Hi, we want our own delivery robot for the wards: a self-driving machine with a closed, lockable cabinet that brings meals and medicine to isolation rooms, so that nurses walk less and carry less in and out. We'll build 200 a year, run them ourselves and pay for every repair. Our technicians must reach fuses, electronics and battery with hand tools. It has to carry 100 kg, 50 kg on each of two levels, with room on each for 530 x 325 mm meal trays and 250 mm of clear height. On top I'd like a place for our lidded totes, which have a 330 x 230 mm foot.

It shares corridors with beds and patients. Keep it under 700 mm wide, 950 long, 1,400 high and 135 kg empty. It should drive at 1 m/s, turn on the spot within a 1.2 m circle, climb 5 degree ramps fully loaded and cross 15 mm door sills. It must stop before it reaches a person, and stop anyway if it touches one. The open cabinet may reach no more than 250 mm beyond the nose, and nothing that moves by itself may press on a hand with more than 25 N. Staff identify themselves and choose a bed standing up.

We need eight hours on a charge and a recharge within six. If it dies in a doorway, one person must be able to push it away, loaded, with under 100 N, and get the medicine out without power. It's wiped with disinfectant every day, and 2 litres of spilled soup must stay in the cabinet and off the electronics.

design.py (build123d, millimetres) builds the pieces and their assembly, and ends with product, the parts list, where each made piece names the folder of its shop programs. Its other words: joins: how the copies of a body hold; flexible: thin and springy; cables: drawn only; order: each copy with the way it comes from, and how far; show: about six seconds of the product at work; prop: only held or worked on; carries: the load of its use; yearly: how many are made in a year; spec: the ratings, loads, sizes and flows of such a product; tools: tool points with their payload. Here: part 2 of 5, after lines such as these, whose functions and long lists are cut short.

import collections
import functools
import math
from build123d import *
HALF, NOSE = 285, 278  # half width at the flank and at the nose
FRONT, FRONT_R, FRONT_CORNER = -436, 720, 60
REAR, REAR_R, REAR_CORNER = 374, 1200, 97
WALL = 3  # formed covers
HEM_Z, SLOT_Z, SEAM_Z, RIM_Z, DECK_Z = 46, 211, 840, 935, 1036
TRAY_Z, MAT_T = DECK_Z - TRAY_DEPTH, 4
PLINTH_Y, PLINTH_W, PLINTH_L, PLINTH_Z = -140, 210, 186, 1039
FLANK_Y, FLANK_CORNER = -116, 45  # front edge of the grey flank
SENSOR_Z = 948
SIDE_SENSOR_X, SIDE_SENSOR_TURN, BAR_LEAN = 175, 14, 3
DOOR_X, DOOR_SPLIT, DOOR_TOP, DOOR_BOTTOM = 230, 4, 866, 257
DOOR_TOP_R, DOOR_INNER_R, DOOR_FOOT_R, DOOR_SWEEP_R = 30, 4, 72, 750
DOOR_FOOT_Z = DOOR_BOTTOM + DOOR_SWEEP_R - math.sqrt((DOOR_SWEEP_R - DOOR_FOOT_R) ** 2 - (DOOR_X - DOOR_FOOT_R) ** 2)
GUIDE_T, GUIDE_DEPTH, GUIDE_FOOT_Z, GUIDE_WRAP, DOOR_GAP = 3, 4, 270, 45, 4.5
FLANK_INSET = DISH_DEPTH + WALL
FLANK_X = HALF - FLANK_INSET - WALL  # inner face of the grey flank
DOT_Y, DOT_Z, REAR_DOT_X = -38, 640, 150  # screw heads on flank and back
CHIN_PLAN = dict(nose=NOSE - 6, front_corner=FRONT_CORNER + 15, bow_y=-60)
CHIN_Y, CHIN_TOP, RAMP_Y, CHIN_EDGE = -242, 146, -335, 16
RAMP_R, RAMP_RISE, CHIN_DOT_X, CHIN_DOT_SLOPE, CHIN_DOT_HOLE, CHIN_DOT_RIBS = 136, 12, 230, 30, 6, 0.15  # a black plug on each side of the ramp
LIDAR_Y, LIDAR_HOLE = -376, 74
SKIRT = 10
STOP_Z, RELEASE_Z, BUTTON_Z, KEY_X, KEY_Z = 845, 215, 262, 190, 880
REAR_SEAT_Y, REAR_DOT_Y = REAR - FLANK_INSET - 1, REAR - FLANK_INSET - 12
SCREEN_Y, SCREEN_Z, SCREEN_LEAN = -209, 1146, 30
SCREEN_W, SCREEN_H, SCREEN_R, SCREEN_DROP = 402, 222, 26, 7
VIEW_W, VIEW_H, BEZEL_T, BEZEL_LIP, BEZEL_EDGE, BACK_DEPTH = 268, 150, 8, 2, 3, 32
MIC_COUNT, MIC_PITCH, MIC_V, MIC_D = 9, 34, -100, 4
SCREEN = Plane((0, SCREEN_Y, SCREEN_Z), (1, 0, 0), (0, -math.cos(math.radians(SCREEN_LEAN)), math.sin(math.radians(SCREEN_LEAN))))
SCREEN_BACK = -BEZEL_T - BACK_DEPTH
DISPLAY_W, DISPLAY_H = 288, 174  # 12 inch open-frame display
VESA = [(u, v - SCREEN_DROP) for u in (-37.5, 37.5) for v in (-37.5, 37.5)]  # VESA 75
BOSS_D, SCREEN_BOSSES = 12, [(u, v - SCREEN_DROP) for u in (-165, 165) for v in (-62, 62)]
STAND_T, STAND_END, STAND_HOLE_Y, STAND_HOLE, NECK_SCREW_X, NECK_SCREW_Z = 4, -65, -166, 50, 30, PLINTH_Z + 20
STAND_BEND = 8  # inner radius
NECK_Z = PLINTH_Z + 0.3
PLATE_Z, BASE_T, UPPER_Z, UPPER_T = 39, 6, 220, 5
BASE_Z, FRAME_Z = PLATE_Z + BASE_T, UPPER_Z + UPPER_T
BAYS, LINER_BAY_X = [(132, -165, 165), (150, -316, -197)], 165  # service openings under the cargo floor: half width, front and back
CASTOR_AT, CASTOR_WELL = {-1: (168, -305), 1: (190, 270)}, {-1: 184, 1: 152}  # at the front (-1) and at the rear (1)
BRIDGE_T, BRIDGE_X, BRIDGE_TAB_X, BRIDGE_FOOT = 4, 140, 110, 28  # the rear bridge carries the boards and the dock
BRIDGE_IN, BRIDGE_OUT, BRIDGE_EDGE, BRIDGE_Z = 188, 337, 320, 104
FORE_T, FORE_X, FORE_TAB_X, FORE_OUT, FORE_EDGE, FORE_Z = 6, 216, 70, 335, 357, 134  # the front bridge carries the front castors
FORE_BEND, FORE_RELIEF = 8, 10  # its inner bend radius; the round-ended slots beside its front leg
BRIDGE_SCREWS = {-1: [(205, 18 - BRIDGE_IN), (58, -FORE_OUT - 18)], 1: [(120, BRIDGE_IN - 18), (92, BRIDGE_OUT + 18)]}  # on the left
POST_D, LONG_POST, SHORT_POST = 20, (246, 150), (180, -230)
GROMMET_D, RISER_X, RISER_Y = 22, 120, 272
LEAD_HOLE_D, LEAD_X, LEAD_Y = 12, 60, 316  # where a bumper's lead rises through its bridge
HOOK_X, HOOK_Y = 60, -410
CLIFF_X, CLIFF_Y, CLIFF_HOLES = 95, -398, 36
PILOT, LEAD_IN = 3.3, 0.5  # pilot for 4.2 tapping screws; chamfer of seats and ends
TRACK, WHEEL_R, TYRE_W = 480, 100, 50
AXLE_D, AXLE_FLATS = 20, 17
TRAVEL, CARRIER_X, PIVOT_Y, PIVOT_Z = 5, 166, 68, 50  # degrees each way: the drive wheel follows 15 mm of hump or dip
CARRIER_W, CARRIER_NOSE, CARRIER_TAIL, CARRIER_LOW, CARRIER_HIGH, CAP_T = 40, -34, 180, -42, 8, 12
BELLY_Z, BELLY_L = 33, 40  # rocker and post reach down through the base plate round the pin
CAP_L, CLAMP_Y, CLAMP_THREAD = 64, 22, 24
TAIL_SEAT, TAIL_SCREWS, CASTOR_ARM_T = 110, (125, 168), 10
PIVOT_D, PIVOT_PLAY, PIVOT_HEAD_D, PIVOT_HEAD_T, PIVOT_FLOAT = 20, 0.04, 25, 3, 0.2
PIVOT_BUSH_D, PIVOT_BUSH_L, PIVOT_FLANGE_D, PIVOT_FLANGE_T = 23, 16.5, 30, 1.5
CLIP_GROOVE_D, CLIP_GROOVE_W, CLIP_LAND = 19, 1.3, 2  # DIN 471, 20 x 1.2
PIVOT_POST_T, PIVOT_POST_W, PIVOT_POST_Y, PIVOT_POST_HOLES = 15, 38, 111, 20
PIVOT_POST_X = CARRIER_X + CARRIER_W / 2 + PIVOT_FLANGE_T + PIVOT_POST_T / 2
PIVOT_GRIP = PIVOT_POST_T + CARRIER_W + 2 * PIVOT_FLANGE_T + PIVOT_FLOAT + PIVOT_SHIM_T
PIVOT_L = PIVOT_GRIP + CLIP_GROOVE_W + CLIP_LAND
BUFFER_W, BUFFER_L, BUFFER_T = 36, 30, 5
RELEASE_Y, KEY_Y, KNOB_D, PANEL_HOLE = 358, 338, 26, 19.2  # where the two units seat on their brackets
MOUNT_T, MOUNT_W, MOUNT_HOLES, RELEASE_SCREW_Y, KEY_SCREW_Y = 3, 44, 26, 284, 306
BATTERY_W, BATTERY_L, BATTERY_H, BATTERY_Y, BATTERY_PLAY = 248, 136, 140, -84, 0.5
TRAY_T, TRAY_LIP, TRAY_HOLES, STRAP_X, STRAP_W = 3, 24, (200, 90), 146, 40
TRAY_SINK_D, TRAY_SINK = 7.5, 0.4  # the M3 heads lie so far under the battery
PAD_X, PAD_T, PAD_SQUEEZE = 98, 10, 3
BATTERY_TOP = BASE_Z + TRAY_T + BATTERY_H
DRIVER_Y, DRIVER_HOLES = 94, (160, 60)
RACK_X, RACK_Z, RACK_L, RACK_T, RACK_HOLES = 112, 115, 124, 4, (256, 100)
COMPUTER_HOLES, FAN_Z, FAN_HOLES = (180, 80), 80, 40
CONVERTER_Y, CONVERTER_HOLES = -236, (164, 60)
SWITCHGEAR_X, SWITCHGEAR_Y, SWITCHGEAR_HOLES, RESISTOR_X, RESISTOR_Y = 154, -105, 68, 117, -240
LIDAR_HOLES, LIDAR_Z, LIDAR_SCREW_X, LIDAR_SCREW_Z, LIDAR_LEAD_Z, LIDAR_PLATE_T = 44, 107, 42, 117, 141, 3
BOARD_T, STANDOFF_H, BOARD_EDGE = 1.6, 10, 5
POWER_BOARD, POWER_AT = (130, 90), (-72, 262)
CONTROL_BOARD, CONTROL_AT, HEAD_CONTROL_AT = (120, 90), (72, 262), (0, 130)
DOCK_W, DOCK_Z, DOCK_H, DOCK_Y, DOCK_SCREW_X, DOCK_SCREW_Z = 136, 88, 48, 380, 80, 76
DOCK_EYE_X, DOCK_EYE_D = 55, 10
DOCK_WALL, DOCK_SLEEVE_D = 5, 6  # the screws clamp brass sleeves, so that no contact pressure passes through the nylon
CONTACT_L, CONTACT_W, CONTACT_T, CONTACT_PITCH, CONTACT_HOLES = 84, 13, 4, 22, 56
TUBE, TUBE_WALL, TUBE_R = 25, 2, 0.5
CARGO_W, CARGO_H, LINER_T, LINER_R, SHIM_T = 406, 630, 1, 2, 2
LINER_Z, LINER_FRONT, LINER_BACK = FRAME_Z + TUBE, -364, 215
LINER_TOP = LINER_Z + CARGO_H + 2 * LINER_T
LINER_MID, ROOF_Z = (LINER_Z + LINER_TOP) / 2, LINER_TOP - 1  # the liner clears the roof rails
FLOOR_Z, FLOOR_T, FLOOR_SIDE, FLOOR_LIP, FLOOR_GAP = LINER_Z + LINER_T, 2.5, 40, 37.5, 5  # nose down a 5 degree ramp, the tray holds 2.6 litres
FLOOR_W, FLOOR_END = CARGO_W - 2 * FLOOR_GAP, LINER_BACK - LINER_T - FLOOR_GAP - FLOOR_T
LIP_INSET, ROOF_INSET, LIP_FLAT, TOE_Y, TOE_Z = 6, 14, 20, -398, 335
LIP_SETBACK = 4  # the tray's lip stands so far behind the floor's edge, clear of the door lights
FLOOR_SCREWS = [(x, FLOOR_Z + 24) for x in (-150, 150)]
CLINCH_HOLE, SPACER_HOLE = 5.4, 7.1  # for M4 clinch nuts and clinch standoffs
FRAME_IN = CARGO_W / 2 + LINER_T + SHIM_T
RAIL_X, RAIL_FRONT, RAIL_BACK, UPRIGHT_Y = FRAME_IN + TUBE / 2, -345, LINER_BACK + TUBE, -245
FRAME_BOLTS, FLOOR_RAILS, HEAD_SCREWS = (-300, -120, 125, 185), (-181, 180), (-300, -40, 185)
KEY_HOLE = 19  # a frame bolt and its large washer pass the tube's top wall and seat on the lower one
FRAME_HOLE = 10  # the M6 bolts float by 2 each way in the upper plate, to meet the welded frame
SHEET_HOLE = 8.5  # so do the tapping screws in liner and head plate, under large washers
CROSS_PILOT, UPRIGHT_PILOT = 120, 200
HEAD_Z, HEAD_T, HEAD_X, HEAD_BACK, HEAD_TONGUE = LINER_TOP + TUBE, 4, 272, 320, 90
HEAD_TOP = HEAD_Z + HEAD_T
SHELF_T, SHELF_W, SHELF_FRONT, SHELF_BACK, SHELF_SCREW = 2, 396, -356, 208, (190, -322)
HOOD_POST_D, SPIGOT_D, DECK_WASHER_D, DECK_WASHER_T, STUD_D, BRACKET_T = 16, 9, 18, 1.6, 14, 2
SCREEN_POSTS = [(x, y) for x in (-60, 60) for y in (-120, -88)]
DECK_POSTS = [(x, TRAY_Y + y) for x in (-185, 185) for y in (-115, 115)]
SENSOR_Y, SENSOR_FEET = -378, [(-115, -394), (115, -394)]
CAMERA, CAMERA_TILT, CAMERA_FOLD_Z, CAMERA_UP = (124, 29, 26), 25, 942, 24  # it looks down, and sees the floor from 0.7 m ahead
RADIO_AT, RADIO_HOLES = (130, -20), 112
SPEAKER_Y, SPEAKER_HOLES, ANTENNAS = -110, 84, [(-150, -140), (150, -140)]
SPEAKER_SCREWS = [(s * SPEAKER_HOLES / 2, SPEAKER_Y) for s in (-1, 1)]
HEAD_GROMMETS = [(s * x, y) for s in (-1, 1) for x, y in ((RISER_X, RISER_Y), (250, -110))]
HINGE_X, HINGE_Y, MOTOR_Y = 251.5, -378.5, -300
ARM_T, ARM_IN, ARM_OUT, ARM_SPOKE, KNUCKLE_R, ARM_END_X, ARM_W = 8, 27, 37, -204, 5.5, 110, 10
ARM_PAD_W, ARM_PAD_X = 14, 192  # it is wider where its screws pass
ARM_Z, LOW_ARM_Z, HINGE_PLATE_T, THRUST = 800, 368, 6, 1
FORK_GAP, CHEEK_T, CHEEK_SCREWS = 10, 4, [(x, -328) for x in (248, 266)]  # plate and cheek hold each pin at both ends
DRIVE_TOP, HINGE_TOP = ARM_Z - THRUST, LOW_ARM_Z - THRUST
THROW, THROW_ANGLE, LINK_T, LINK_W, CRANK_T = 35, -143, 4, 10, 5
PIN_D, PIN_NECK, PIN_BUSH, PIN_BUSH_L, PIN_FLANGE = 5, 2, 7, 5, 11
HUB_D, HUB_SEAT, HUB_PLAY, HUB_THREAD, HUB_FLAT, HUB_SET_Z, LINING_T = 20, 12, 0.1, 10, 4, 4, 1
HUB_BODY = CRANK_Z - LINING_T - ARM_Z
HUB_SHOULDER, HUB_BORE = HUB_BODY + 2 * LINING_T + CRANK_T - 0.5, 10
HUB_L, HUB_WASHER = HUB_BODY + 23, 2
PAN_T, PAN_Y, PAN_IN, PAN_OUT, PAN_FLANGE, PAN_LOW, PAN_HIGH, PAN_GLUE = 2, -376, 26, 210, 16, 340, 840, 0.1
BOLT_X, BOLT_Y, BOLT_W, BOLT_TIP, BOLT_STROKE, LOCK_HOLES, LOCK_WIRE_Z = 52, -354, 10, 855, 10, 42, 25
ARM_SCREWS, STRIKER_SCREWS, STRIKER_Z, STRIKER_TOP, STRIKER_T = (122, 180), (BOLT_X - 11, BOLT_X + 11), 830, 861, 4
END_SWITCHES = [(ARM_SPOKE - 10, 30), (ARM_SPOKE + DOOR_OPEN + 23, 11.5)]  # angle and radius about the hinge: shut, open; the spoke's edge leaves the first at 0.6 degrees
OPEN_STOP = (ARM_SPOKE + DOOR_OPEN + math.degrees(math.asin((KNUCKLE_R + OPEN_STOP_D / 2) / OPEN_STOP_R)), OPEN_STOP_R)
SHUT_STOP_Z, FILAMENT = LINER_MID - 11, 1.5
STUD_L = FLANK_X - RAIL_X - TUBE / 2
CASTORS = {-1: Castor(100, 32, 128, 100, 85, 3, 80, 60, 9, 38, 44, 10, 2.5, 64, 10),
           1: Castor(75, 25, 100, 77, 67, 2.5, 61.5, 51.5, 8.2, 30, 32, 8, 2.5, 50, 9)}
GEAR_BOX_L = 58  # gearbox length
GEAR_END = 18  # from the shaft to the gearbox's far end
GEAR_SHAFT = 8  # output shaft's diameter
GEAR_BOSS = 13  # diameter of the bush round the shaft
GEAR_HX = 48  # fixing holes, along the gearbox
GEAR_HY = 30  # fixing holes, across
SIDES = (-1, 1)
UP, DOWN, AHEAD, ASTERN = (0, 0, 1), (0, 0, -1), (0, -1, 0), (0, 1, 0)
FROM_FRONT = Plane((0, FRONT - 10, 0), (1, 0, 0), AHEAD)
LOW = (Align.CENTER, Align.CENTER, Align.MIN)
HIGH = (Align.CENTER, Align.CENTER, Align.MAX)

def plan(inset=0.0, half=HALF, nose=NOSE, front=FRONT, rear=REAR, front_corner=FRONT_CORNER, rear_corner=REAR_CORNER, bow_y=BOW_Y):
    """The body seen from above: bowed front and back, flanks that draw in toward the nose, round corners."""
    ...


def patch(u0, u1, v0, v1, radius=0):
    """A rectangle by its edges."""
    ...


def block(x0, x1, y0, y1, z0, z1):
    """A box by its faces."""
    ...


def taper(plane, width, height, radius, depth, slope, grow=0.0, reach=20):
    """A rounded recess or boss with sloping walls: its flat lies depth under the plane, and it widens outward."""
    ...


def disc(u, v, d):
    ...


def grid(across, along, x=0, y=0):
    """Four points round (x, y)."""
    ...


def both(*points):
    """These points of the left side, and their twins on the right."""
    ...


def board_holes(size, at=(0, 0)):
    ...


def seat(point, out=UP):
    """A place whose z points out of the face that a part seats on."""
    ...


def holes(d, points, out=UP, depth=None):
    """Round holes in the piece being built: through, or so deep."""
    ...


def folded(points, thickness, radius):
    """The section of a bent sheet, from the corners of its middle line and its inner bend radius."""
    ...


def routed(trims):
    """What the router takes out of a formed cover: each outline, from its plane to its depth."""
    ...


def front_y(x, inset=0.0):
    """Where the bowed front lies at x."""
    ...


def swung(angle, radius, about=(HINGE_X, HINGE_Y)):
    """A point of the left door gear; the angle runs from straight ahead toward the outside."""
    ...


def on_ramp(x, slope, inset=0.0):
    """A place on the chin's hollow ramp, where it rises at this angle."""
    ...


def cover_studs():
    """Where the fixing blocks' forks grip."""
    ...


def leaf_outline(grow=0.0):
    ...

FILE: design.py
@functools.cache
def edge_strip(thickness, near, far):
    """A strip bent round the leaf's inner, top and outer edge, from near to far behind the bowed front."""
    bends = [(DOOR_SPLIT + DOOR_INNER_R, DOOR_TOP - DOOR_INNER_R, DOOR_INNER_R, (180, 135, 90)),
             (DOOR_X - DOOR_TOP_R, DOOR_TOP - DOOR_TOP_R, DOOR_TOP_R, (90, 75, 60, 45, 30, 15, 0)),
             (DOOR_X - DOOR_FOOT_R, DOOR_FOOT_Z, DOOR_FOOT_R, range(0, -GUIDE_WRAP - 1, -15))]
    arcs = [[(x + (r + GUIDE_T / 2) * math.cos(math.radians(a)), z + (r + GUIDE_T / 2) * math.sin(math.radians(a)), a) for a in angles] for x, z, r, angles in bends]
    top = [(x, DOOR_TOP + GUIDE_T / 2, 90) for x in range(32, DOOR_X - DOOR_TOP_R, 24)]
    stations = [(DOOR_SPLIT - GUIDE_T / 2, GUIDE_FOOT_Z, 180), *arcs[0], *top, *arcs[1], *arcs[2]]
    across = lambda x, z, a: Plane((x, front_y(x), z), ASTERN, (math.sin(math.radians(a)), 0, -math.cos(math.radians(a))))
    with BuildPart() as strip:
        add(routed([(FROM_FRONT, (leaf_outline(thickness) - leaf_outline()).faces(), 80)]))
        loft([across(*s) * patch(near, far, -GUIDE_T, GUIDE_T) for s in stations], ruled=True, mode=Mode.INTERSECT)
    return strip.part


def make_left_light_guide():
    return edge_strip(GUIDE_T, 0, GUIDE_DEPTH)


def make_left_door_light():
    """Lies behind the light guide for its whole length."""
    return edge_strip(FILAMENT, GUIDE_DEPTH, GUIDE_DEPTH + FILAMENT)


def make_right_door_light():
    with BuildPart() as light:
        add(make_left_door_light().mirror(Plane.YZ))
    return light.part


def make_right_light_guide():
    with BuildPart() as guide:
        add(make_left_light_guide().mirror(Plane.YZ))
    return guide.part


def pan_screws():
    """Where arms and striker are screwed to the left pan, as x and z."""
    return [(x, z + ARM_T / 2) for x in ARM_SCREWS for z in (LOW_ARM_Z, ARM_Z)] + [(x, STRIKER_Z) for x in STRIKER_SCREWS]


@functools.cache
def make_left_door_pan():
    """A hat section, bonded to the skin by its flanges."""
    skin = lambda x: (x, front_y(x, WALL + PAN_GLUE + PAN_T / 2))
    inner, outer, back = PAN_IN + PAN_T / 2, PAN_OUT - PAN_T / 2, PAN_Y - PAN_T / 2
    line = [skin(inner - PAN_FLANGE - 2), skin(inner), (inner, back), (outer, back), skin(outer), skin(outer + PAN_FLANGE)]
    with BuildPart() as pan:
        extrude(Pos(0, 0, PAN_LOW) * folded(line, PAN_T, PAN_T), PAN_HIGH - PAN_LOW, dir=UP)
        holes(CLINCH_HOLE, [(x, PAN_Y, z) for x, z in pan_screws()], ASTERN, 2 * PAN_T)
    return pan.part


def make_right_door_pan():
    with BuildPart() as pan:
        add(make_left_door_pan().mirror(Plane.YZ))
    return pan.part


def make_hinge_arm():
    """A gooseneck that carries the leaf round the jamb; its origin is the hinge."""
    at = lambda angle, r: swung(angle, r, (0, 0))
    back, end, pad = PAN_Y - HINGE_Y, ARM_END_X - HINGE_X, ARM_PAD_X - HINGE_X
    with BuildPart() as arm:
        with BuildSketch() as outline:
            Circle(ARM_OUT)
            Circle(ARM_IN, mode=Mode.SUBTRACT)
            Polygon((0, back), (-2 * ARM_OUT, back), (-2 * ARM_OUT, 2 * ARM_OUT), at(ARM_SPOKE, 2 * ARM_OUT), (0, 0), align=None, mode=Mode.INTERSECT)
            with Locations(at(ARM_SPOKE, 16)):
                SlotCenterToCenter(32, 2 * KNUCKLE_R, rotation=ARM_SPOKE - 90)
            with Locations(at(THROW_ANGLE, THROW)):
                Circle(6)
            add(patch(end, -ARM_IN - 4, back, back + ARM_W))
            Polygon((end, back), (pad + ARM_PAD_W, back), (pad, back + ARM_PAD_W), (end, back + ARM_PAD_W), align=None)
            corners = [at(ARM_SPOKE + math.degrees(math.asin(KNUCKLE_R / ARM_IN)), ARM_IN), (-math.sqrt(ARM_OUT ** 2 - (back + ARM_W) ** 2), back + ARM_W)]
            fillet([outline.vertices().sort_by_distance((*corner, 0))[0] for corner in corners], 2.5)
        extrude(amount=ARM_T / 2, both=True)
        holes(PIN_BUSH, [(0, 0, ARM_T / 2)])
        holes(4, [(*at(THROW_ANGLE, THROW), ARM_T / 2)])
        holes(5, [(x - HINGE_X, back, 0) for x in ARM_SCREWS], AHEAD, ARM_PAD_W)
    return arm.part


def make_striker():
    """The bolt drops through its rectangular hole, with 1 mm to spare behind; its origin is on the pan's back under the bolt."""
    t, top = STRIKER_T, STRIKER_TOP - STRIKER_Z
    with BuildPart() as striker:
        extrude(Plane.YZ * folded([(t / 2, -35), (t / 2, top - t / 2), (36, top - t / 2)], t, t), 20, both=True)
        with Locations((0, BOLT_Y - PAN_Y, top)):
            Box(BOLT_W + 4, BOLT_W + 2, 3 * t, mode=Mode.SUBTRACT)
        holes(4.5, [(x - BOLT_X, 0, 0) for x in STRIKER_SCREWS], AHEAD, t)
    return striker.part


def hinge_ear():
    """A hinge plate seen from above: it reaches from the upright to the pin and the stop, and backs the cover's corner."""
    side, back, nose = RAIL_X + TUBE / 2, UPRIGHT_Y + TUBE / 2, HINGE_Y - 12
    with BuildSketch(mode=Mode.PRIVATE) as ear:
        Polygon((side, back), (side, HINGE_Y + 10), (side - 7, HINGE_Y + 3), (side - 7, nose), (HINGE_X + 23, nose), (HINGE_X + 23, back), align=None)
        fillet(ear.vertices().group_by(Axis.X)[0], 3)
        add(plan(WALL + 1.5), mode=Mode.INTERSECT)
    return ear.face()


def make_hinge_plate():
    """Welded to the front upright and the hinge post; carries the lower hinge pin and a stop."""
    top = HINGE_PLATE_T / 2
    with BuildPart() as plate:
        extrude(hinge_ear(), top, both=True)
        holes(PIN_D, [(HINGE_X, HINGE_Y, top)])
        holes(5, [(x, y, top) for x, y in [swung(*OPEN_STOP), *CHEEK_SCREWS]])
    return plate.part


def cheek_root():
    (inner, y), (outer, _) = CHEEK_SCREWS
    return patch(inner - 8, outer + 8, y - 8, y + 8, 3)


def make_hinge_spacer():
    """Stands between a hinge plate and its cheek."""
    with BuildPart() as spacer:
        extrude(cheek_root(), FORK_GAP / 2, both=True)
        holes(5.5, [(x, y, FORK_GAP / 2) for x, y in CHEEK_SCREWS])
    return spacer.part


def make_hinge_cheek():
    """Holds the hinge pin's upper end; it is screwed tight with the pin in place."""
    with BuildPart() as cheek:
        with BuildSketch():
            add(cheek_root())
            (inner, y), (outer, _) = CHEEK_SCREWS
            Polygon((inner - 8, y - 5), (HINGE_X - KNUCKLE_R, HINGE_Y), (HINGE_X + KNUCKLE_R, HINGE_Y), (outer + 4, y - 5), align=None)
            add(disc(HINGE_X, HINGE_Y, 2 * KNUCKLE_R))
        extrude(amount=CHEEK_T / 2, both=True)
        holes(PIN_D, [(HINGE_X, HINGE_Y, CHEEK_T / 2)])
        holes(5.5, [(x, y, CHEEK_T / 2) for x, y in CHEEK_SCREWS])
    return cheek.part


def motor_screws():
    return grid(GEAR_HY, GEAR_HX, HINGE_X, MOTOR_Y + GEAR_BOX_L / 2 - GEAR_END)


def make_drive_plate():
    """Welded to the front upright; carries the upper hinge pin, a stop, the gear motor and two end switches."""
    top = HINGE_PLATE_T / 2
    with BuildPart() as plate:
        add(make_hinge_plate())
        holes(5, [(*swung(*place), top) for place in END_SWITCHES])
        holes(GEAR_BOSS + 1, [(HINGE_X, MOTOR_Y, top)])
        holes(4.5, [(x, y, top) for x, y in motor_screws()])
    return plate.part


def make_clutch_hub():
    """Sits on the motor's shaft; the crank slips on it between two linings at 2.5 N m."""
    with BuildPart() as hub:
        Cylinder(HUB_D / 2, HUB_BODY, align=LOW)
        Cylinder((HUB_SEAT - HUB_PLAY) / 2, HUB_SHOULDER, align=LOW)
        Cylinder(HUB_THREAD / 2, HUB_L, align=LOW)
        chamfer(hub.edges().group_by(Axis.Z)[-1], 1)
        add(block(HUB_FLAT, HUB_D, -HUB_D, HUB_D, HUB_SHOULDER, HUB_L), mode=Mode.SUBTRACT)
        Cylinder(GEAR_SHAFT / 2, HUB_BORE, align=LOW, mode=Mode.SUBTRACT)
        holes(4, [(HUB_D / 2, 0, HUB_SET_Z)], (1, 0, 0), HUB_D / 2)
    return hub.part


def make_pressure_washer():
    """Turns with the hub by its flat, so that the slipping crank can't work on the nut."""
    with BuildPart() as washer:
        with BuildSketch():
            Circle(HUB_D / 2)
            add(disc(0, 0, HUB_THREAD + 0.4) - patch(HUB_FLAT + 0.2, HUB_D, -HUB_D, HUB_D), mode=Mode.SUBTRACT)
        extrude(amount=HUB_WASHER)
    return washer.part


def make_crank():
    with BuildPart() as crank:
        with BuildSketch():
            Circle(HUB_D / 2 + 1)
            with Locations((THROW / 2, 0)):
                SlotCenterToCenter(THROW, 12)
        extrude(amount=CRANK_T)
        holes(HUB_SEAT, [(0, 0, CRANK_T)])
        holes(4, [(THROW, 0, CRANK_T)])
    return crank.part


def make_door_link():
    length = MOTOR_Y - HINGE_Y
    with BuildPart() as link:
        with BuildSketch():
            with Locations((0, length / 2)):
                SlotCenterToCenter(length, LINK_W + 1, rotation=90)
        extrude(amount=LINK_T)
        holes(PIN_BUSH, [(0, y, LINK_T) for y in (0, length)])
    return link.part


# ======== Screen, in the coordinates of its face

def screen_outline(inset=0.0):
    return patch(inset - SCREEN_W / 2, SCREEN_W / 2 - inset, inset - SCREEN_H / 2 - SCREEN_DROP, SCREEN_H / 2 - SCREEN_DROP - inset, SCREEN_R - inset)


def bezel_window():
    return patch(-VIEW_W / 2, VIEW_W / 2, -VIEW_H / 2, VIEW_H / 2, 3)


def bezel_pocket():
    return patch(-DISPLAY_W / 2 - 1, DISPLAY_W / 2 + 1, -DISPLAY_H / 2 - 1, DISPLAY_H / 2 + 1, 4)


def mic_holes():
    return [((k - MIC_COUNT // 2) * MIC_PITCH, MIC_V) for k in range(MIC_COUNT)]


def make_screen_bezel():
    with BuildPart() as bezel:
        extrude(screen_outline(), -BEZEL_T)
        fillet(bezel.edges().group_by(Axis.Z)[-1], BEZEL_EDGE)
        extrude(bezel_window(), -BEZEL_T, mode=Mode.SUBTRACT)
        extrude(Pos(0, 0, -BEZEL_LIP) * bezel_pocket(), -BEZEL_T, mode=Mode.SUBTRACT)
        holes(MIC_D, mic_holes())
    return bezel.part


@functools.cache
def back_body(inset):
    slope = 90 - 2 * SCREEN_LEAN  # the lower wall lies level
    foot = 1 + BACK_DEPTH * math.tan(math.radians(slope))
    with BuildPart() as body:
        add(taper(Plane((0, -SCREEN_DROP, SCREEN_BACK)), SCREEN_W - 2 * foot, SCREEN_H - 2 * foot, SCREEN_R - foot + 4, 0, slope, -inset, BACK_DEPTH + 6))
        fillet(body.edges().group_by(Axis.Z)[0], 6 - inset)
    return body.part


def back_blank():
    return (back_body(0) - back_body(WALL)).split(Plane.XY.offset(-BEZEL_T - 0.3), Keep.BOTTOM)


def back_trims():
    screws = [disc(-u, v, 4.5) for u, v in VESA] + [disc(-u, v, 3.4) for u, v in SCREEN_BOSSES]
    return [(Plane((0, 0, SCREEN_BACK - 5), (-1, 0, 0), DOWN), [disc(0, -SCREEN_DROP, 36), *screws], 15)]


def make_screen_back():
    with BuildPart() as back:
        add(back_blank())
        add(routed(back_trims()), mode=Mode.SUBTRACT)
    return back.part


def make_screen_boss():
    """Bonded to the bezel; holds a brass insert."""
    with BuildPart() as boss:
        Cylinder(BOSS_D / 2, BACK_DEPTH - WALL, align=LOW)
        holes(4, [(0, 0, 0)], DOWN, 9)
    return boss.part


def behind_screen(v, depth=0.0):
    """A point so far behind the screen's back, as y and z."""
    point = SCREEN.from_local_coords((0, v, SCREEN_BACK - depth))
    return point.Y, point.Z


def make_screen_bracket():
    """Carries the screen by its VESA 75 holes, and the speaker on its foot."""
    top, foot = behind_screen(50, STAND_T / 2), PLINTH_Z + STAND_T / 2
    heel = top[0] - (top[1] - foot) * math.tan(math.radians(SCREEN_LEAN))
    with BuildPart() as bracket:
        extrude(Plane.YZ * folded([top, (heel, foot), (STAND_END, foot), (STAND_END, NECK_SCREW_Z + 10)], STAND_T, STAND_BEND), 72, both=True)
        on_face = lambda points: [SCREEN.from_local_coords((u, v, SCREEN_BACK)) for u, v in points]
        holes(4.5, on_face(VESA), SCREEN.z_dir, STAND_T)
        holes(36, on_face([(0, -SCREEN_DROP)]), SCREEN.z_dir, STAND_T)
        holes(6.6, [(x, y, PLINTH_Z) for x, y in SCREEN_POSTS], DOWN, STAND_T)
        holes(STAND_HOLE, [(0, STAND_HOLE_Y, PLINTH_Z)], DOWN, STAND_T)
        holes(4, [(x, y, PLINTH_Z) for x, y in SPEAKER_SCREWS], DOWN, STAND_T)
        holes(4, [(s * NECK_SCREW_X, STAND_END + STAND_T / 2, NECK_SCREW_Z) for s in SIDES], ASTERN, STAND_T)
    return bracket.part


def neck_body(inset):
    """It narrows toward the top and the back, so that it leaves its mould rearward."""
    rows = [(NECK_Z, 92, STAND_END + 14), (PLINTH_Z + 36, 88, STAND_END + 11), (PLINTH_Z + 95, 83, -100), (PLINTH_Z + 160, 80, -150)]
    front, draft = -250, math.tan(math.radians(2))
    with BuildPart() as body:
        for z, x, y in rows:
            with BuildSketch(Plane.XY.offset(z)) as section:
                near, far = x - inset + (STAND_END - front) * draft, x - inset + (STAND_END - y) * draft
                back = y - inset * (1 if z < NECK_SCREW_Z else 1.2)
                Polygon((-near, front), (near, front), (far, back), (-far, back), align=None)
                fillet(section.vertices().group_by(Axis.Y)[-1], 22 - inset)
        loft()
    return body.part


NECK_PARTING = SCREEN.offset(SCREEN_BACK - 0.3)


def make_neck_cover():
    """Closes the bracket in from behind; the speaker sounds through its slots."""
    wells = [seat((s * NECK_SCREW_X, STAND_END + STAND_T / 2, NECK_SCREW_Z), ASTERN) for s in SIDES]
    with BuildPart() as neck:
        add(neck_body(0))
        add(neck_body(WALL), mode=Mode.SUBTRACT)
        with Locations(*wells):
            Cone(7, 7.5, 12, align=LOW)
            with Locations((0, 0, WALL)):
                Cone(4.7, 5.2, 20, align=LOW, mode=Mode.SUBTRACT)
            Cylinder(2.25, 2 * WALL, align=LOW, mode=Mode.SUBTRACT)
        for well in wells:
            rings = [edge for edge in neck.edges() if edge.is_closed]
            fillet([min(rings, key=lambda e: e.distance_to((well * Pos(*at)).position)) for at in ((4.7, 0, WALL), (7.4, 0, 10))], 0.8)
        split(bisect_by=NECK_PARTING, keep=Keep.BOTTOM)
        with BuildSketch(Plane.XZ.offset(-STAND_END - 20)):
            with Locations((0, PLINTH_Z + 58)):
                with GridLocations(0, 8, 1, 4):
                    SlotOverall(80, 4.4)
        extrude(amount=50, taper=1, mode=Mode.SUBTRACT)
    return neck.part

# ======== Chassis

def chassis_plan(inset):
    return plan(inset, rear=REAR + SKIRT + 1, rear_corner=REAR_CORNER + SKIRT, **CHIN_PLAN)


def long_posts():
    return grid(2 * LONG_POST[0], 2 * LONG_POST[1])


def pivot_screws(side):
    return [(side * PIVOT_POST_X, PIVOT_POST_Y + j * PIVOT_POST_HOLES / 2) for j in SIDES]


def castor_bolts(end, side):
    (x, y), castor = CASTOR_AT[end], CASTORS[end]
    return grid(castor.holes_w, castor.holes_l, side * x, y)


def switchgear_holes(x, y):
    return [(x, y + j * SWITCHGEAR_HOLES / 2) for j in SIDES]


def cliff_screws():
    return both(*[(CLIFF_X + j * CLIFF_HOLES / 2, CLIFF_Y) for j in SIDES])


def mount_screws(x, y):
    return [(x + j * MOUNT_HOLES / 2, y) for j in SIDES]


def make_base_plate():
    at = lambda points: [(x, y, BASE_T) for x, y in points]
    belly = BELLY_L / 2 + 4
    with BuildPart() as plate:
        with BuildSketch():
            add(chassis_plan(1))
            for s in SIDES:  # for each tyre, its brake and its rocker's pivot
                add(patch(s * (TRACK / 2 - TYRE_W / 2 - 4), s * (HALF + 20), -WHEEL_R, WHEEL_R, 10), mode=Mode.SUBTRACT)
                add(patch(s * (CARRIER_X + CARRIER_W / 2 - 1), s * HALF, -WHEEL_R / 2, PIVOT_Y, 10), mode=Mode.SUBTRACT)
                add(patch(s * (CARRIER_X - CARRIER_W / 2 - 8), s * HALF, PIVOT_Y - belly, PIVOT_Y + belly, 6), mode=Mode.SUBTRACT)
        extrude(amount=BASE_T)
        for end in SIDES:
            holes(CASTOR_WELL[end], at(both(CASTOR_AT[end])))
            holes(6, at(both(*BRIDGE_SCREWS[end])))
            holes(16, at([(LEAD_X, end * LEAD_Y)]))  # for a bumper's lead
        holes(9, at(long_posts()))
        holes(6.6, at(both(*pivot_screws(1))))
        holes(4, at(grid(*DRIVER_HOLES, 0, DRIVER_Y) + grid(*RACK_HOLES, 0, DRIVER_Y) + both(*switchgear_holes(SWITCHGEAR_X, SWITCHGEAR_Y)) + cliff_screws() + cover_studs()))
        holes(3, at(grid(*TRAY_HOLES, 0, BATTERY_Y)))
        holes(14, at(both((CLIFF_X, CLIFF_Y))))  # the cliff sensors look through these
    return plate.part


def make_front_bridge():
    """A hat section; beside its narrow front leg, two wings reach forward over the castors."""
    t, foot, top = FORE_T, BASE_Z + FORE_T / 2, FORE_Z - FORE_T / 2
    on_top = lambda points: [(x, y, FORE_Z) for x, y in points]
    with BuildPart() as hat:
        extrude(Plane.YZ * folded([(BRIDGE_FOOT - BRIDGE_IN, foot), (-BRIDGE_IN, foot), (-BRIDGE_IN, top), (-FORE_EDGE, top)], t, FORE_BEND), FORE_X, both=True)
        extrude(patch(-FORE_TAB_X - FORE_RELIEF, FORE_TAB_X + FORE_RELIEF, FRONT, 2 * t - FORE_OUT), FORE_Z, mode=Mode.SUBTRACT)
        holes(FORE_RELIEF, on_top(both((FORE_TAB_X + FORE_RELIEF / 2, 2 * t - FORE_OUT))), UP, t)
        extrude(Plane.YZ * folded([(2 * t - FORE_OUT, top), (-FORE_OUT, top), (-FORE_OUT, foot), (-FORE_OUT - BRIDGE_FOOT, foot)], t, FORE_BEND), FORE_TAB_X, both=True)
        holes(6.6, [(x, y, BASE_Z + t) for x, y in both(*BRIDGE_SCREWS[-1])], UP, t)
        holes(9, on_top(both(*castor_bolts(-1, 1), SHORT_POST)), UP, t)
        holes(LEAD_HOLE_D, on_top([(LEAD_X, -LEAD_Y)]), UP, t)
        holes(4, on_top(grid(*CONVERTER_HOLES, 0, CONVERTER_Y) + both(*switchgear_holes(RESISTOR_X, RESISTOR_Y))), UP, t)
        holes(4, [(s * LIDAR_SCREW_X, -FORE_OUT - t / 2, LIDAR_SCREW_Z) for s in SIDES], AHEAD, t)
    return hat.part


def make_rear_bridge():
    """A hat section between the rear castors."""
    t, foot, top = BRIDGE_T, BASE_Z + BRIDGE_T / 2, BRIDGE_Z - BRIDGE_T / 2
    line = [(BRIDGE_IN - BRIDGE_FOOT, foot), (BRIDGE_IN, foot), (BRIDGE_IN, top), (BRIDGE_OUT, top), (BRIDGE_OUT, foot), (BRIDGE_OUT + BRIDGE_FOOT, foot)]
    with BuildPart() as hat:
        extrude(Plane.YZ * folded(line, t, t), BRIDGE_X, both=True)
        for s in SIDES:
            extrude(patch(s * BRIDGE_TAB_X, s * (BRIDGE_X + 20), BRIDGE_EDGE, BRIDGE_OUT + 60, 5), BRIDGE_Z, mode=Mode.SUBTRACT)
        holes(6.6, [(x, y, BASE_Z + t) for x, y in both(*BRIDGE_SCREWS[1])], UP, t)
        holes(LEAD_HOLE_D, [(LEAD_X, LEAD_Y, BRIDGE_Z)], UP, t)
        holes(3, [(x, y, BRIDGE_Z) for x, y in board_holes(POWER_BOARD, POWER_AT) + board_holes(CONTROL_BOARD, CONTROL_AT)], UP, t)
        holes(4, [(s * DOCK_SCREW_X, BRIDGE_OUT + t / 2, DOCK_SCREW_Z) for s in SIDES], ASTERN, t)
    return hat.part


def post(d, length, thread, ends=(UP, DOWN)):
    """A round post, tapped 2.5 diameters deep."""
    with BuildPart() as pillar:
        Cylinder(d / 2, length, align=LOW)
        chamfer(pillar.edges().filter_by(GeomType.CIRCLE), LEAD_IN)
        for way in ends:
            holes(thread, [(0, 0, length * (way == UP))], way, 2.5 * thread)
            holes(CORE[thread], [(0, 0, length * (way == UP))], way, 3.2 * thread)
    return pillar.part


CORE = {3: 2.5, 4: 3.3, 5: 4.2, 6: 5, 8: 6.8}  # tap drills


def make_long_post():
    return post(POST_D, UPPER_Z - BASE_Z, 8)


def make_short_post():
    return post(POST_D, UPPER_Z - FORE_Z, 8)


def hood_post(length):
    """The hood lies on its shoulder; its spigot passes through, so that the screw clamps metal."""
    with BuildPart() as pillar:
        add(post(HOOD_POST_D, length, 6))
        with BuildSketch(Plane.XY.offset(length)):
            Circle(HOOD_POST_D)
            Circle(SPIGOT_D / 2, mode=Mode.SUBTRACT)
        extrude(amount=-WALL, mode=Mode.SUBTRACT)
    return pillar.part


def make_screen_post():
    return hood_post(PLINTH_Z - HEAD_TOP)


def make_deck_post():
    return hood_post(TRAY_Z - HEAD_TOP)


def make_flank_stud():
    return post(STUD_D, STUD_L, 5, [UP])


def make_rear_stud():
    return post(STUD_D, REAR_DOT_Y - WALL - RAIL_BACK, 5, [UP])


def make_upper_plate():
    at = lambda points: [(x, y, UPPER_T) for x, y in points]
    with BuildPart() as plate:
        with BuildSketch():
            add(plan(WALL + 2))
            for s in SIDES:
                add(patch(s * (FLANK_X - 14), s * (HALF + 20), FLANK_Y - 95, REAR, 8), mode=Mode.SUBTRACT)
            add(patch(-HALF, HALF, RISER_Y + 28, REAR), mode=Mode.SUBTRACT)
            add([patch(-x, x, front, back, 6) for x, front, back in BAYS], mode=Mode.SUBTRACT)
        extrude(amount=UPPER_T)
        holes(9, at(long_posts() + both(SHORT_POST)))
        holes(6.6, at(both(*pivot_screws(1))))
        holes(FRAME_HOLE, at(both(*[(RAIL_X, y) for y in FRAME_BOLTS])))
        holes(5, at(both((HOOK_X, HOOK_Y), (STRAP_X, BATTERY_Y)) + mount_screws(0, RELEASE_SCREW_Y)))
        holes(GROMMET_D, at([(s * x, RISER_Y) for s in SIDES for x in (RISER_X, RISER_X + 60)]))
    return plate.part


def make_carrier():
    """The rocker: its nose holds the hub's axle by the flats, and its tail the castor's arm; its origin is on the axle."""
    with BuildPart() as carrier:
        add(block(-CARRIER_W / 2, CARRIER_W / 2, CARRIER_NOSE, CARRIER_TAIL, CARRIER_LOW, CARRIER_HIGH))
        add(block(-CARRIER_W / 2, CARRIER_W / 2, PIVOT_Y - BELLY_L / 2, PIVOT_Y + BELLY_L / 2, BELLY_Z - WHEEL_R, CARRIER_LOW))
        add(block(-CARRIER_W, CARRIER_W, -AXLE_D / 2, AXLE_D / 2, -AXLE_FLATS / 2, CARRIER_HIGH), mode=Mode.SUBTRACT)
        add(block(-CARRIER_W, CARRIER_W, TAIL_SEAT, CARRIER_TAIL, CASTORS[1].h - WHEEL_R, CARRIER_HIGH), mode=Mode.SUBTRACT)
        with Locations(*[seat((s * CARRIER_W / 2, PIVOT_Y, PIVOT_Z - WHEEL_R), (s, 0, 0)) for s in SIDES]):
            CounterSinkHole(PIVOT_BUSH_D / 2, PIVOT_BUSH_D / 2 + LEAD_IN, counter_sink_angle=90)
        holes(8, carrier_screws(), UP, CLAMP_THREAD)
        holes(CORE[8], carrier_screws())
    return carrier.part


def carrier_screws():
    return [(0, s * CLAMP_Y, CARRIER_HIGH) for s in SIDES] + [(0, y, CASTORS[1].h - WHEEL_R) for y in TAIL_SCREWS]


def make_castor_arm():
    """Reaches from the left carrier's tail over the rear castor; turned over, it serves on the right."""
    (x, y), castor, top = CASTOR_AT[1], CASTORS[1], CASTOR_ARM_T / 2
    inner, outer, front, back = CARRIER_X - CARRIER_W / 2, x + castor.plate_w / 2 + 6, TAIL_SEAT + 1, y + castor.plate_l / 2 + 6
    with BuildPart() as arm:
        with BuildSketch() as outline:
            Polygon((inner, front), (inner + CARRIER_W, front), (inner + CARRIER_W, sum(TAIL_SCREWS) / 2), (outer, 2 * y - back), (outer, back), (inner, back), align=None)
            fillet(outline.vertices(), 6)
        extrude(amount=top, both=True)
        holes(9, [(u, v, top) for u, v in castor_bolts(1, 1) + [(CARRIER_X, v) for v in TAIL_SCREWS]])
    return arm.part


def make_axle_cap():
    with BuildPart() as cap:
        Box(CARRIER_W, CAP_L, CAP_T, align=LOW)
        holes(9, [(0, s * CLAMP_Y, CAP_T) for s in SIDES])
    return cap.part


def pivot_post_screws():
    """The mouths of the tapped holes in a pivot post's foot and head."""
    return {way: [(0, y, z) for _, y in pivot_screws(1)] for way, z in ((DOWN, BASE_Z), (UP, UPPER_Z))}


def make_pivot_post():
    """Stands between the two plates; its toe reaches under the brake and carries a rocker's pin."""
    toe, heel, front, back = PIVOT_Y - BELLY_L / 2, PIVOT_Y + BELLY_L / 2, PIVOT_POST_Y - PIVOT_POST_W / 2, PIVOT_POST_Y + PIVOT_POST_W / 2
    instep = PIVOT_Z + PIVOT_D / 2
    with BuildPart() as pillar:
        with BuildSketch(Plane.YZ) as outline:
            Polygon((toe, BELLY_Z), (heel, BELLY_Z), (heel, BASE_Z), (back, BASE_Z), (back, UPPER_Z), (front, UPPER_Z), (front, instep + front - toe), (toe, instep), align=None)
            fillet([v for v in outline.vertices() if v.X < back and v.Y < UPPER_Z], 3)
        extrude(amount=PIVOT_POST_T / 2, both=True)
        holes(PIVOT_D, [(PIVOT_POST_T / 2, PIVOT_Y, PIVOT_Z)], (1, 0, 0))
        for way, mouths in pivot_post_screws().items():
            holes(6, mouths, way, 2.5 * 6)
            holes(CORE[6], mouths, way, 3 * 6)
    return pillar.part


def make_pivot_pin():
    """Bonded in its post; its head and a circlip shut post and rocker in."""
    with BuildPart() as pin:
        Cylinder((PIVOT_D - PIVOT_PLAY) / 2, PIVOT_L, align=LOW)
        chamfer(pin.edges().group_by(Axis.Z)[-1], 1)
        Cylinder(PIVOT_HEAD_D / 2, PIVOT_HEAD_T, align=HIGH)
        with BuildSketch(Plane.XY.offset(PIVOT_GRIP)):
            Circle(PIVOT_D)
            Circle(CLIP_GROOVE_D / 2, mode=Mode.SUBTRACT)
        extrude(amount=CLIP_GROOVE_W, mode=Mode.SUBTRACT)
    return pin.part


def sleeve(outer, inner, length):
    with BuildPart() as tube:
        Cylinder(outer / 2, length, align=LOW)
        Hole(inner / 2)
    return tube.part

def make_droop_buffer():
    """A pad on the base plate under each end of a rocker."""
    with BuildPart() as pad:
        Box(BUFFER_W, BUFFER_L, BUFFER_T, align=LOW)
    return pad.part


def make_release_bracket():
    """Holds the brake release to the upper plate, so that the pull doesn't load the cover."""
    t, foot, leg = MOUNT_T, FRAME_Z + MOUNT_T / 2, RELEASE_Y - MOUNT_T / 2
    with BuildPart() as bracket:
        extrude(Plane.YZ * folded([(RELEASE_SCREW_Y - 12, foot), (RELEASE_SCREW_Y + 20, foot), (leg, foot + 12), (leg, RELEASE_Z - 18)], t, t), MOUNT_W / 2, both=True)
        holes(5.5, [(x, y, FRAME_Z + t) for x, y in mount_screws(0, RELEASE_SCREW_Y)], UP, t)
        holes(PANEL_HOLE, [(0, RELEASE_Y, RELEASE_Z)], ASTERN, t)
    return bracket.part


def make_battery_tray():
    """Four lips locate the battery, which lifts straight out."""
    t, x, y = TRAY_T, (BATTERY_W + TRAY_T) / 2 + BATTERY_PLAY, (BATTERY_L + TRAY_T) / 2 + BATTERY_PLAY
    channel = lambda half: folded([(-half, TRAY_LIP), (-half, t / 2), (half, t / 2), (half, TRAY_LIP)], t, t)
    with BuildPart() as tray:
        extrude(Plane.YZ * channel(y), x - 14, both=True)
        extrude(Plane.XZ * channel(x), y - 14, both=True)
        with Locations(*[(u, v, t) for u, v in grid(*TRAY_HOLES)]):
            CounterSinkHole(1.7, TRAY_SINK_D / 2, counter_sink_angle=90)
    return tray.part


def hat(half, height, reach, t):
    """The section of a hat that stands on z = 0, by its outer half width and height."""
    x, z = half - t / 2, height - t / 2
    return Plane.XZ * folded([(-reach, t / 2), (-x, t / 2), (-x, z), (x, z), (x, t / 2), (reach, t / 2)], t, t)


def make_battery_strap():
    """Hangs from the upper plate and presses the battery down through two foam pads."""
    t, x = TRAY_T, BAYS[0][0] - 1.5 * TRAY_T
    top, low = FRAME_Z + t / 2, BATTERY_TOP + PAD_T - PAD_SQUEEZE + t / 2
    with BuildPart() as strap:
        extrude(Plane.XZ * folded([(-STRAP_X - 11, top), (-x, top), (-x, low), (x, low), (x, top), (STRAP_X + 11, top)], t, t), STRAP_W / 2, both=True)
        holes(5.5, [(s * STRAP_X, 0, FRAME_Z + t) for s in SIDES])
    return strap.part


def make_board_rack():
    """Bridges the motor driver and carries the computer and the fan."""
    top, fan = RACK_Z - BASE_Z, FAN_Z - BASE_Z
    with BuildPart() as rack:
        extrude(hat(RACK_X, top, RACK_HOLES[0] / 2 + 9, RACK_T), RACK_L / 2, both=True)
        holes(4.5, [(x, y, RACK_T) for x, y in grid(*RACK_HOLES)])
        holes(4, [(x, y, top) for x, y in grid(*COMPUTER_HOLES)])
        holes(FAN_HOLES - 4, [(RACK_X, 0, fan)], (1, 0, 0))
        holes(3, [(RACK_X, j * FAN_HOLES / 2, fan + j * FAN_HOLES / 2) for j in SIDES], (1, 0, 0), RACK_T)
    return rack.part


def make_scanner_plate():
    """A shelf for the scanner; its back rises along the chin's ramp and closes the slot."""
    t, wall, half = LIDAR_PLATE_T, -FORE_OUT - FORE_T / 2, LIDAR_HOLE / 2 - 1
    shelf, ramp = LIDAR_Z - t / 2, [on_ramp(0, slope, t / 2).position for slope in (32, 51)]
    line = [(LIDAR_Y - 32, shelf), (wall - t / 2, shelf), (wall - t / 2, CHIN_TOP + RAMP_RISE - t), *[(p.Y, p.Z) for p in ramp]]
    with BuildPart() as plate:
        extrude(Plane.YZ * folded(line, t, t), half, both=True)
        extrude(Plane.XZ.offset(-wall) * patch(-LIDAR_SCREW_X - 7, LIDAR_SCREW_X + 7, LIDAR_SCREW_Z - 6, LIDAR_SCREW_Z + 8, 2), t)
        extrude(Plane.XZ.offset(-wall) * patch(-11, 11, LIDAR_LEAD_Z - 4, LIDAR_LEAD_Z + 4, 3), t, mode=Mode.SUBTRACT)
        holes(4.5, [(x, y, LIDAR_Z) for x, y in grid(LIDAR_HOLES, LIDAR_HOLES, 0, LIDAR_Y)], UP, t)
        holes(4.5, [(s * LIDAR_SCREW_X, wall, LIDAR_SCREW_Z) for s in SIDES], ASTERN, t)
    return plate.part


def contact_screws():
    return grid(CONTACT_HOLES, CONTACT_PITCH, 0, DOCK_Z)


def make_dock_block():
    """Insulates the charging contacts, and holds them and the dock's two receivers in the rear cover's window."""
    wall, root = DOCK_WALL, Plane.XZ.offset(-BRIDGE_OUT - BRIDGE_T / 2)
    depth = DOCK_Y - root.origin.Y
    with BuildPart() as dock:
        extrude(root * patch(-DOCK_W / 2, DOCK_W / 2, DOCK_Z - DOCK_H / 2, DOCK_Z + DOCK_H / 2, 5), -depth)
        extrude(root * patch(-DOCK_SCREW_X - 9, DOCK_SCREW_X + 9, DOCK_SCREW_Z - 10, DOCK_SCREW_Z + 10, 3), -wall)
        extrude(root * patch(3 - DOCK_W / 2, DOCK_W / 2 - 3, DOCK_Z - DOCK_H / 2 + 3, DOCK_Z + DOCK_H / 2 - 3, 2), wall - depth, mode=Mode.SUBTRACT)
        add(block(-40, 40, root.origin.Y, root.origin.Y + 22, DOCK_Z, DOCK_Z + DOCK_H), mode=Mode.SUBTRACT)  # the leads leave upward
        holes(DOCK_SLEEVE_D + 0.3, [(x, DOCK_Y, z) for x, z in contact_screws()], ASTERN, wall)
        holes(DOCK_EYE_D + 0.3, [(s * DOCK_EYE_X, DOCK_Y, DOCK_Z) for s in SIDES], ASTERN, wall)
        holes(DOCK_SLEEVE_D + 0.3, [(s * DOCK_SCREW_X, root.origin.Y + wall, DOCK_SCREW_Z) for s in SIDES], ASTERN, wall)
    return dock.part


def make_charging_contact():
    with BuildPart() as contact:
        Box(CONTACT_L, CONTACT_W, CONTACT_T, align=LOW)
        with GridLocations(CONTACT_HOLES, 0, 2, 1):
            with Locations((0, 0, CONTACT_T)):
                CounterSinkHole(2.25, 4.5, counter_sink_angle=90)
    return contact.part


def circuit_board(size):
    with BuildPart() as board:
        Box(*size, BOARD_T, align=LOW)
        holes(3.2, [(x, y, BOARD_T) for x, y in board_holes(size)])
    return board.part


def make_power_board():
    return circuit_board(POWER_BOARD)


def make_control_board():
    return circuit_board(CONTROL_BOARD)


# ======== Cabinet

def tube(length, bores, d=PILOT):
    """Square tube along y about the origin, drilled from above; the holes vent it in welding too."""
    with BuildPart() as bar:
        Box(TUBE, length, TUBE)
        fillet(bar.edges().filter_by(Axis.Y), TUBE_R)
        Box(TUBE - 2 * TUBE_WALL, length, TUBE - 2 * TUBE_WALL, mode=Mode.SUBTRACT)
        holes(d, [(0, y, TUBE / 2) for y in bores], UP, 2 * TUBE_WALL)
    return bar.part


RAIL_MID = (RAIL_FRONT + RAIL_BACK) / 2
WAIST_MID = (UPRIGHT_Y + TUBE / 2 + LINER_BACK) / 2


def make_foot_rail():
    bolts = [y - RAIL_MID for y in FRAME_BOLTS]
    with BuildPart() as rail:
        add(tube(RAIL_BACK - RAIL_FRONT, bolts, KEY_HOLE))
        holes(6.6, [(0, y, 0) for y in bolts])
    return rail.part


def make_top_rail():
    return tube(RAIL_BACK - RAIL_FRONT, [y - RAIL_MID for y in HEAD_SCREWS])


def make_waist_rail():
    return tube(LINER_BACK - UPRIGHT_Y - TUBE / 2, (-UPRIGHT_PILOT + 50, UPRIGHT_PILOT - 50))


def make_cross_rail():
    return tube(2 * FRAME_IN, (-CROSS_PILOT, CROSS_PILOT))


def make_upright():
    return tube(LINER_TOP - LINER_Z, (-UPRIGHT_PILOT, UPRIGHT_PILOT))


def make_strut():
    return tube(DOT_Z - TUBE / 2 - LINER_Z, [0])


def make_hinge_post():
    return tube(HINGE_TOP - LINER_Z, [0])


def wall_screws():
    """Where a liner wall is screwed to the frame, as y and z."""
    return [(UPRIGHT_Y, LINER_MID + j * UPRIGHT_PILOT) for j in SIDES] + [(WAIST_MID + j * (UPRIGHT_PILOT - 50), DOT_Z) for j in SIDES]


def bowed_lip(inset):
    """The liner's front edge follows the doors."""
    return Solid.make_cylinder(FRONT_R - inset, HEAD_Z, Plane((0, FRONT + FRONT_R, 0)))


def make_liner_tub():
    """Floor and back of the cargo space; battery, computer and converter are reached through the floor."""
    t = LINER_T
    with BuildPart() as tub:
        extrude(Plane.YZ * folded([(FRONT, LINER_Z + t / 2), (LINER_BACK - t / 2, LINER_Z + t / 2), (LINER_BACK - t / 2, ROOF_Z - t)], t, LINER_R), CARGO_W / 2, both=True)
        add(bowed_lip(LIP_INSET), mode=Mode.INTERSECT)
        for _, front, back in BAYS:
            extrude(patch(-LINER_BAY_X, LINER_BAY_X, front, back, 6), FLOOR_Z, mode=Mode.SUBTRACT)
        holes(SHEET_HOLE, [(s * CROSS_PILOT, LINER_BACK, DOT_Z) for s in SIDES], ASTERN, t)
        holes(SPACER_HOLE, [(x, LINER_BACK, z) for x, z in FLOOR_SCREWS], ASTERN, t)
    return tub.part


def make_floor_tray():
    """Covers the service openings and carries the load; with its back and lip welded in all round, it keeps spills until they are wiped out."""
    t, x, z = FLOOR_T, (FLOOR_W - FLOOR_T) / 2, FLOOR_Z + FLOOR_T / 2
    channel = Plane.XZ.offset(-FLOOR_END) * folded([(-x, FLOOR_Z + FLOOR_SIDE), (-x, z), (x, z), (x, FLOOR_Z + FLOOR_SIDE)], t, t)
    with BuildPart() as tray:
        add(block(1.5 * t - x, x - 1.5 * t, FRONT, FLOOR_END, FLOOR_Z, FLOOR_Z + t))
        add(bowed_lip(LIP_INSET), mode=Mode.INTERSECT)
        extrude(channel, FLOOR_END - front_y(x - 1.5 * t, LIP_INSET), dir=AHEAD)
    return tray.part


def make_tray_back():
    """On the level, its screws lie well above 2 litres of soup."""
    with BuildPart() as back:
        with BuildSketch(Plane.XZ.offset(-FLOOR_END)) as outline:
            add(patch(-FLOOR_W / 2, FLOOR_W / 2, FLOOR_Z, FLOOR_Z + FLOOR_SIDE))
            fillet(outline.vertices().group_by(Axis.Y)[0], 2 * FLOOR_T)
        extrude(amount=-FLOOR_T)
        holes(4.5, [(x, FLOOR_END, z) for x, z in FLOOR_SCREWS], AHEAD)
    return back.part


LIP_R = FRONT_R - LIP_INSET - LIP_SETBACK
LIP_TURN = math.asin((FLOOR_W / 2 - FLOOR_T) / math.hypot(LIP_R, LIP_FLAT)) - math.atan2(LIP_FLAT, LIP_R)


def make_tray_lip():
    """Rolled to follow the doors at 7 mm; the rolls leave its ends straight."""
    t, centre, floor = FLOOR_T, FRONT + FRONT_R, FLOOR_Z + FLOOR_T
    r, sin, cos = LIP_R - t / 2, math.sin(LIP_TURN), math.cos(LIP_TURN)
    x, y = r * sin + LIP_FLAT * cos, centre - r * cos + LIP_FLAT * sin
    with BuildPart() as lip:
        extrude(Pos(0, 0, floor) * folded([(-x, y), (0, centre - r / cos), (x, y)], t, LIP_R - t), FLOOR_LIP - t, dir=UP)
        fillet(lip.edges().group_by(Axis.Z)[0].sort_by(SortBy.LENGTH)[:2], t + 0.5)
    return lip.part


def make_liner_shim():
    """Slips over a wall screw between the liner and the frame; it is picked to suit the gap."""
    with BuildPart() as shim:
        with BuildSketch():
            RectangleRounded(TUBE - 1, TUBE - 1, 2)
            with Locations((-TUBE / 2, 0)):
                SlotCenterToCenter(TUBE, 5, mode=Mode.SUBTRACT)
        extrude(amount=SHIM_T)
    return shim.part


def make_liner_roof():
    with BuildPart() as roof:
        extrude(Pos(0, 0, ROOF_Z) * patch(-CARGO_W / 2, CARGO_W / 2, FRONT, LINER_BACK), -LINER_T)
        add(bowed_lip(ROOF_INSET), mode=Mode.INTERSECT)
        with Locations(*[(s * BOLT_X, BOLT_Y, ROOF_Z) for s in SIDES]):
            Box(BOLT_W + 3, BOLT_W + 3, 4 * LINER_T, mode=Mode.SUBTRACT)
    return roof.part


def make_liner_wall():
    with BuildPart() as wall:
        with BuildSketch() as outline:
            add(patch(LINER_FRONT, LINER_BACK, LINER_Z, ROOF_Z))
            add(patch(TOE_Y, LINER_FRONT, LINER_Z, TOE_Z))  # closes the corner under the door's pan
            fillet(outline.vertices().sort_by_distance((LINER_BACK, LINER_Z, 0))[0], LINER_R + LINER_T)
        extrude(amount=LINER_T)
        holes(SHEET_HOLE, [(y, z, LINER_T) for y, z in wall_screws()])
    return wall.part


SHELF_MID = (SHELF_FRONT + SHELF_BACK) / 2


def make_shelf_rail():
    """An angle, spot welded to the wall at x = 0."""
    t = SHELF_T
    with BuildPart() as rail:
        extrude(Plane.XZ * folded([(-t / 2, -22), (-t / 2, -t / 2), (-24, -t / 2)], t, t), (SHELF_BACK - SHELF_FRONT) / 2 - 6, both=True)
        holes(4.5, [(SHELF_SCREW[0] - CARGO_W / 2, j * (SHELF_SCREW[1] - SHELF_MID), 0) for j in SIDES], UP, t)
    return rail.part


def make_shelf():
    """Its front lip carries the rubber feet that the doors shut against."""
    t = SHELF_T
    with BuildPart() as shelf:
        extrude(Plane.YZ * folded([(SHELF_FRONT, -20), (SHELF_FRONT, t / 2), (SHELF_BACK, t / 2), (SHELF_BACK, 20)], t, t), SHELF_W / 2, both=True)
        holes(4.5, [(s * SHELF_SCREW[0], SHELF_SCREW[1], t) for s in SIDES])
        holes(4.5, [(s * BOLT_X, SHELF_FRONT - t / 2, SHUT_STOP_Z - LINER_MID) for s in SIDES], AHEAD, t)
    return shelf.part


def lock_screws():
    return [(s * BOLT_X + j * LOCK_HOLES / 2, BOLT_Y) for s in SIDES for j in SIDES]


def radio_screws():
    return [(RADIO_AT[0] + j * RADIO_HOLES / 2, RADIO_AT[1]) for j in SIDES]


def make_head_plate():
    at = lambda points: [(x, y, HEAD_T) for x, y in points]
    with BuildPart() as plate:
        with BuildSketch():
            add(plan(HALF - HEAD_X, nose=NOSE - 14, front=FRONT + 2))
            add(patch(-HALF, HALF, HEAD_BACK, REAR), mode=Mode.SUBTRACT)
            add(patch(-HEAD_TONGUE, HEAD_TONGUE, RAIL_BACK, REAR) & plan(FLANK_INSET + WALL + 0.5))  # backs the rear cover over the stop button
            add(patch(0.5 - FLANK_X, FLANK_X - 0.5, FLANK_Y + 20, RAIL_BACK, 3))  # the flanks' tops tuck in between these edges and the hood
            with Locations(*[(s * BOLT_X, BOLT_Y) for s in SIDES]):
                Rectangle(BOLT_W + 3, BOLT_W + 3, mode=Mode.SUBTRACT)
        extrude(amount=HEAD_T)
        holes(SHEET_HOLE, at([(s * RAIL_X, y) for s in SIDES for y in HEAD_SCREWS]))
        holes(6.6, at(SCREEN_POSTS + DECK_POSTS))
        holes(GROMMET_D, at(HEAD_GROMMETS))
        holes(4, at(lock_screws() + radio_screws() + SENSOR_FEET + ANTENNAS + mount_screws(KEY_X, KEY_SCREW_Y)))
        holes(3, at(board_holes(CONTROL_BOARD, HEAD_CONTROL_AT)))
    return plate.part


def make_key_bracket():
    """Hangs over the head plate's rear edge and holds the key release."""
    t, foot, leg = MOUNT_T, HEAD_TOP + MOUNT_T / 2, KEY_Y + MOUNT_T / 2
    with BuildPart() as bracket:
        extrude(Plane.YZ * folded([(KEY_SCREW_Y - 10, foot), (leg, foot), (leg, KEY_Z - 18)], t, t), MOUNT_W / 2, both=True)
        holes(4.5, [(x, y, HEAD_TOP + t) for x, y in mount_screws(0, KEY_SCREW_Y)], UP, t)
        holes(PANEL_HOLE, [(0, KEY_Y, KEY_Z)], AHEAD, t)
    return bracket.part


def sensor_screws():
    return [(s * SIDE_SENSOR_X + j * 13, SENSOR_Z) for s in SIDES for j in SIDES]


CAMERA_SEAT = Location((0, SENSOR_Y + BRACKET_T / 2, CAMERA_FOLD_Z), (90 + CAMERA_TILT, 0, 0)) * Pos(0, CAMERA_UP, BRACKET_T / 2)


def make_sensor_bracket():
    """Its middle tab leans forward with the depth camera."""
    t, foot, wall, half = BRACKET_T, SENSOR_FEET[1], SENSOR_Y + BRACKET_T / 2, CAMERA[0] / 2
    on_tab = lambda u, v=0, w=0: (CAMERA_SEAT * Pos(u, v, w)).position
    tip, root = on_tab(0, CAMERA[1] / 2, -t / 2), CAMERA_FOLD_Z - 3 * t
    with BuildPart() as bracket:
        extrude(Plane.YZ * folded([(foot[1] - 8, HEAD_TOP + t / 2), (wall, HEAD_TOP + t / 2), (wall, SENSOR_Z + 18)], t, t), SIDE_SENSOR_X + 24, both=True)
        for s in SIDES:
            add(block(s * (foot[0] + 14), s * HALF, FRONT, 0, HEAD_Z, SENSOR_Z - 20), mode=Mode.SUBTRACT)
        add(block(-half - 2 * t, half + 2 * t, FRONT, 0, root, DECK_Z), mode=Mode.SUBTRACT)
        extrude(Plane.YZ * folded([(wall, root), (wall, CAMERA_FOLD_Z), (tip.Y, tip.Z)], t, t), half, both=True)
        holes(4.5, [(x, y, HEAD_TOP + t) for x, y in SENSOR_FEET], UP, t)
        holes(3.4, [(x, SENSOR_Y + t, z) for x, z in sensor_screws()], ASTERN, t)
        holes(12, [(s * SIDE_SENSOR_X, SENSOR_Y + t, SENSOR_Z) for s in SIDES], ASTERN, t)
        holes(3.4, [on_tab(s * 30) for s in SIDES], Plane(CAMERA_SEAT).z_dir, t)
        holes(12, [on_tab(0)], Plane(CAMERA_SEAT).z_dir, t)
    return bracket.part
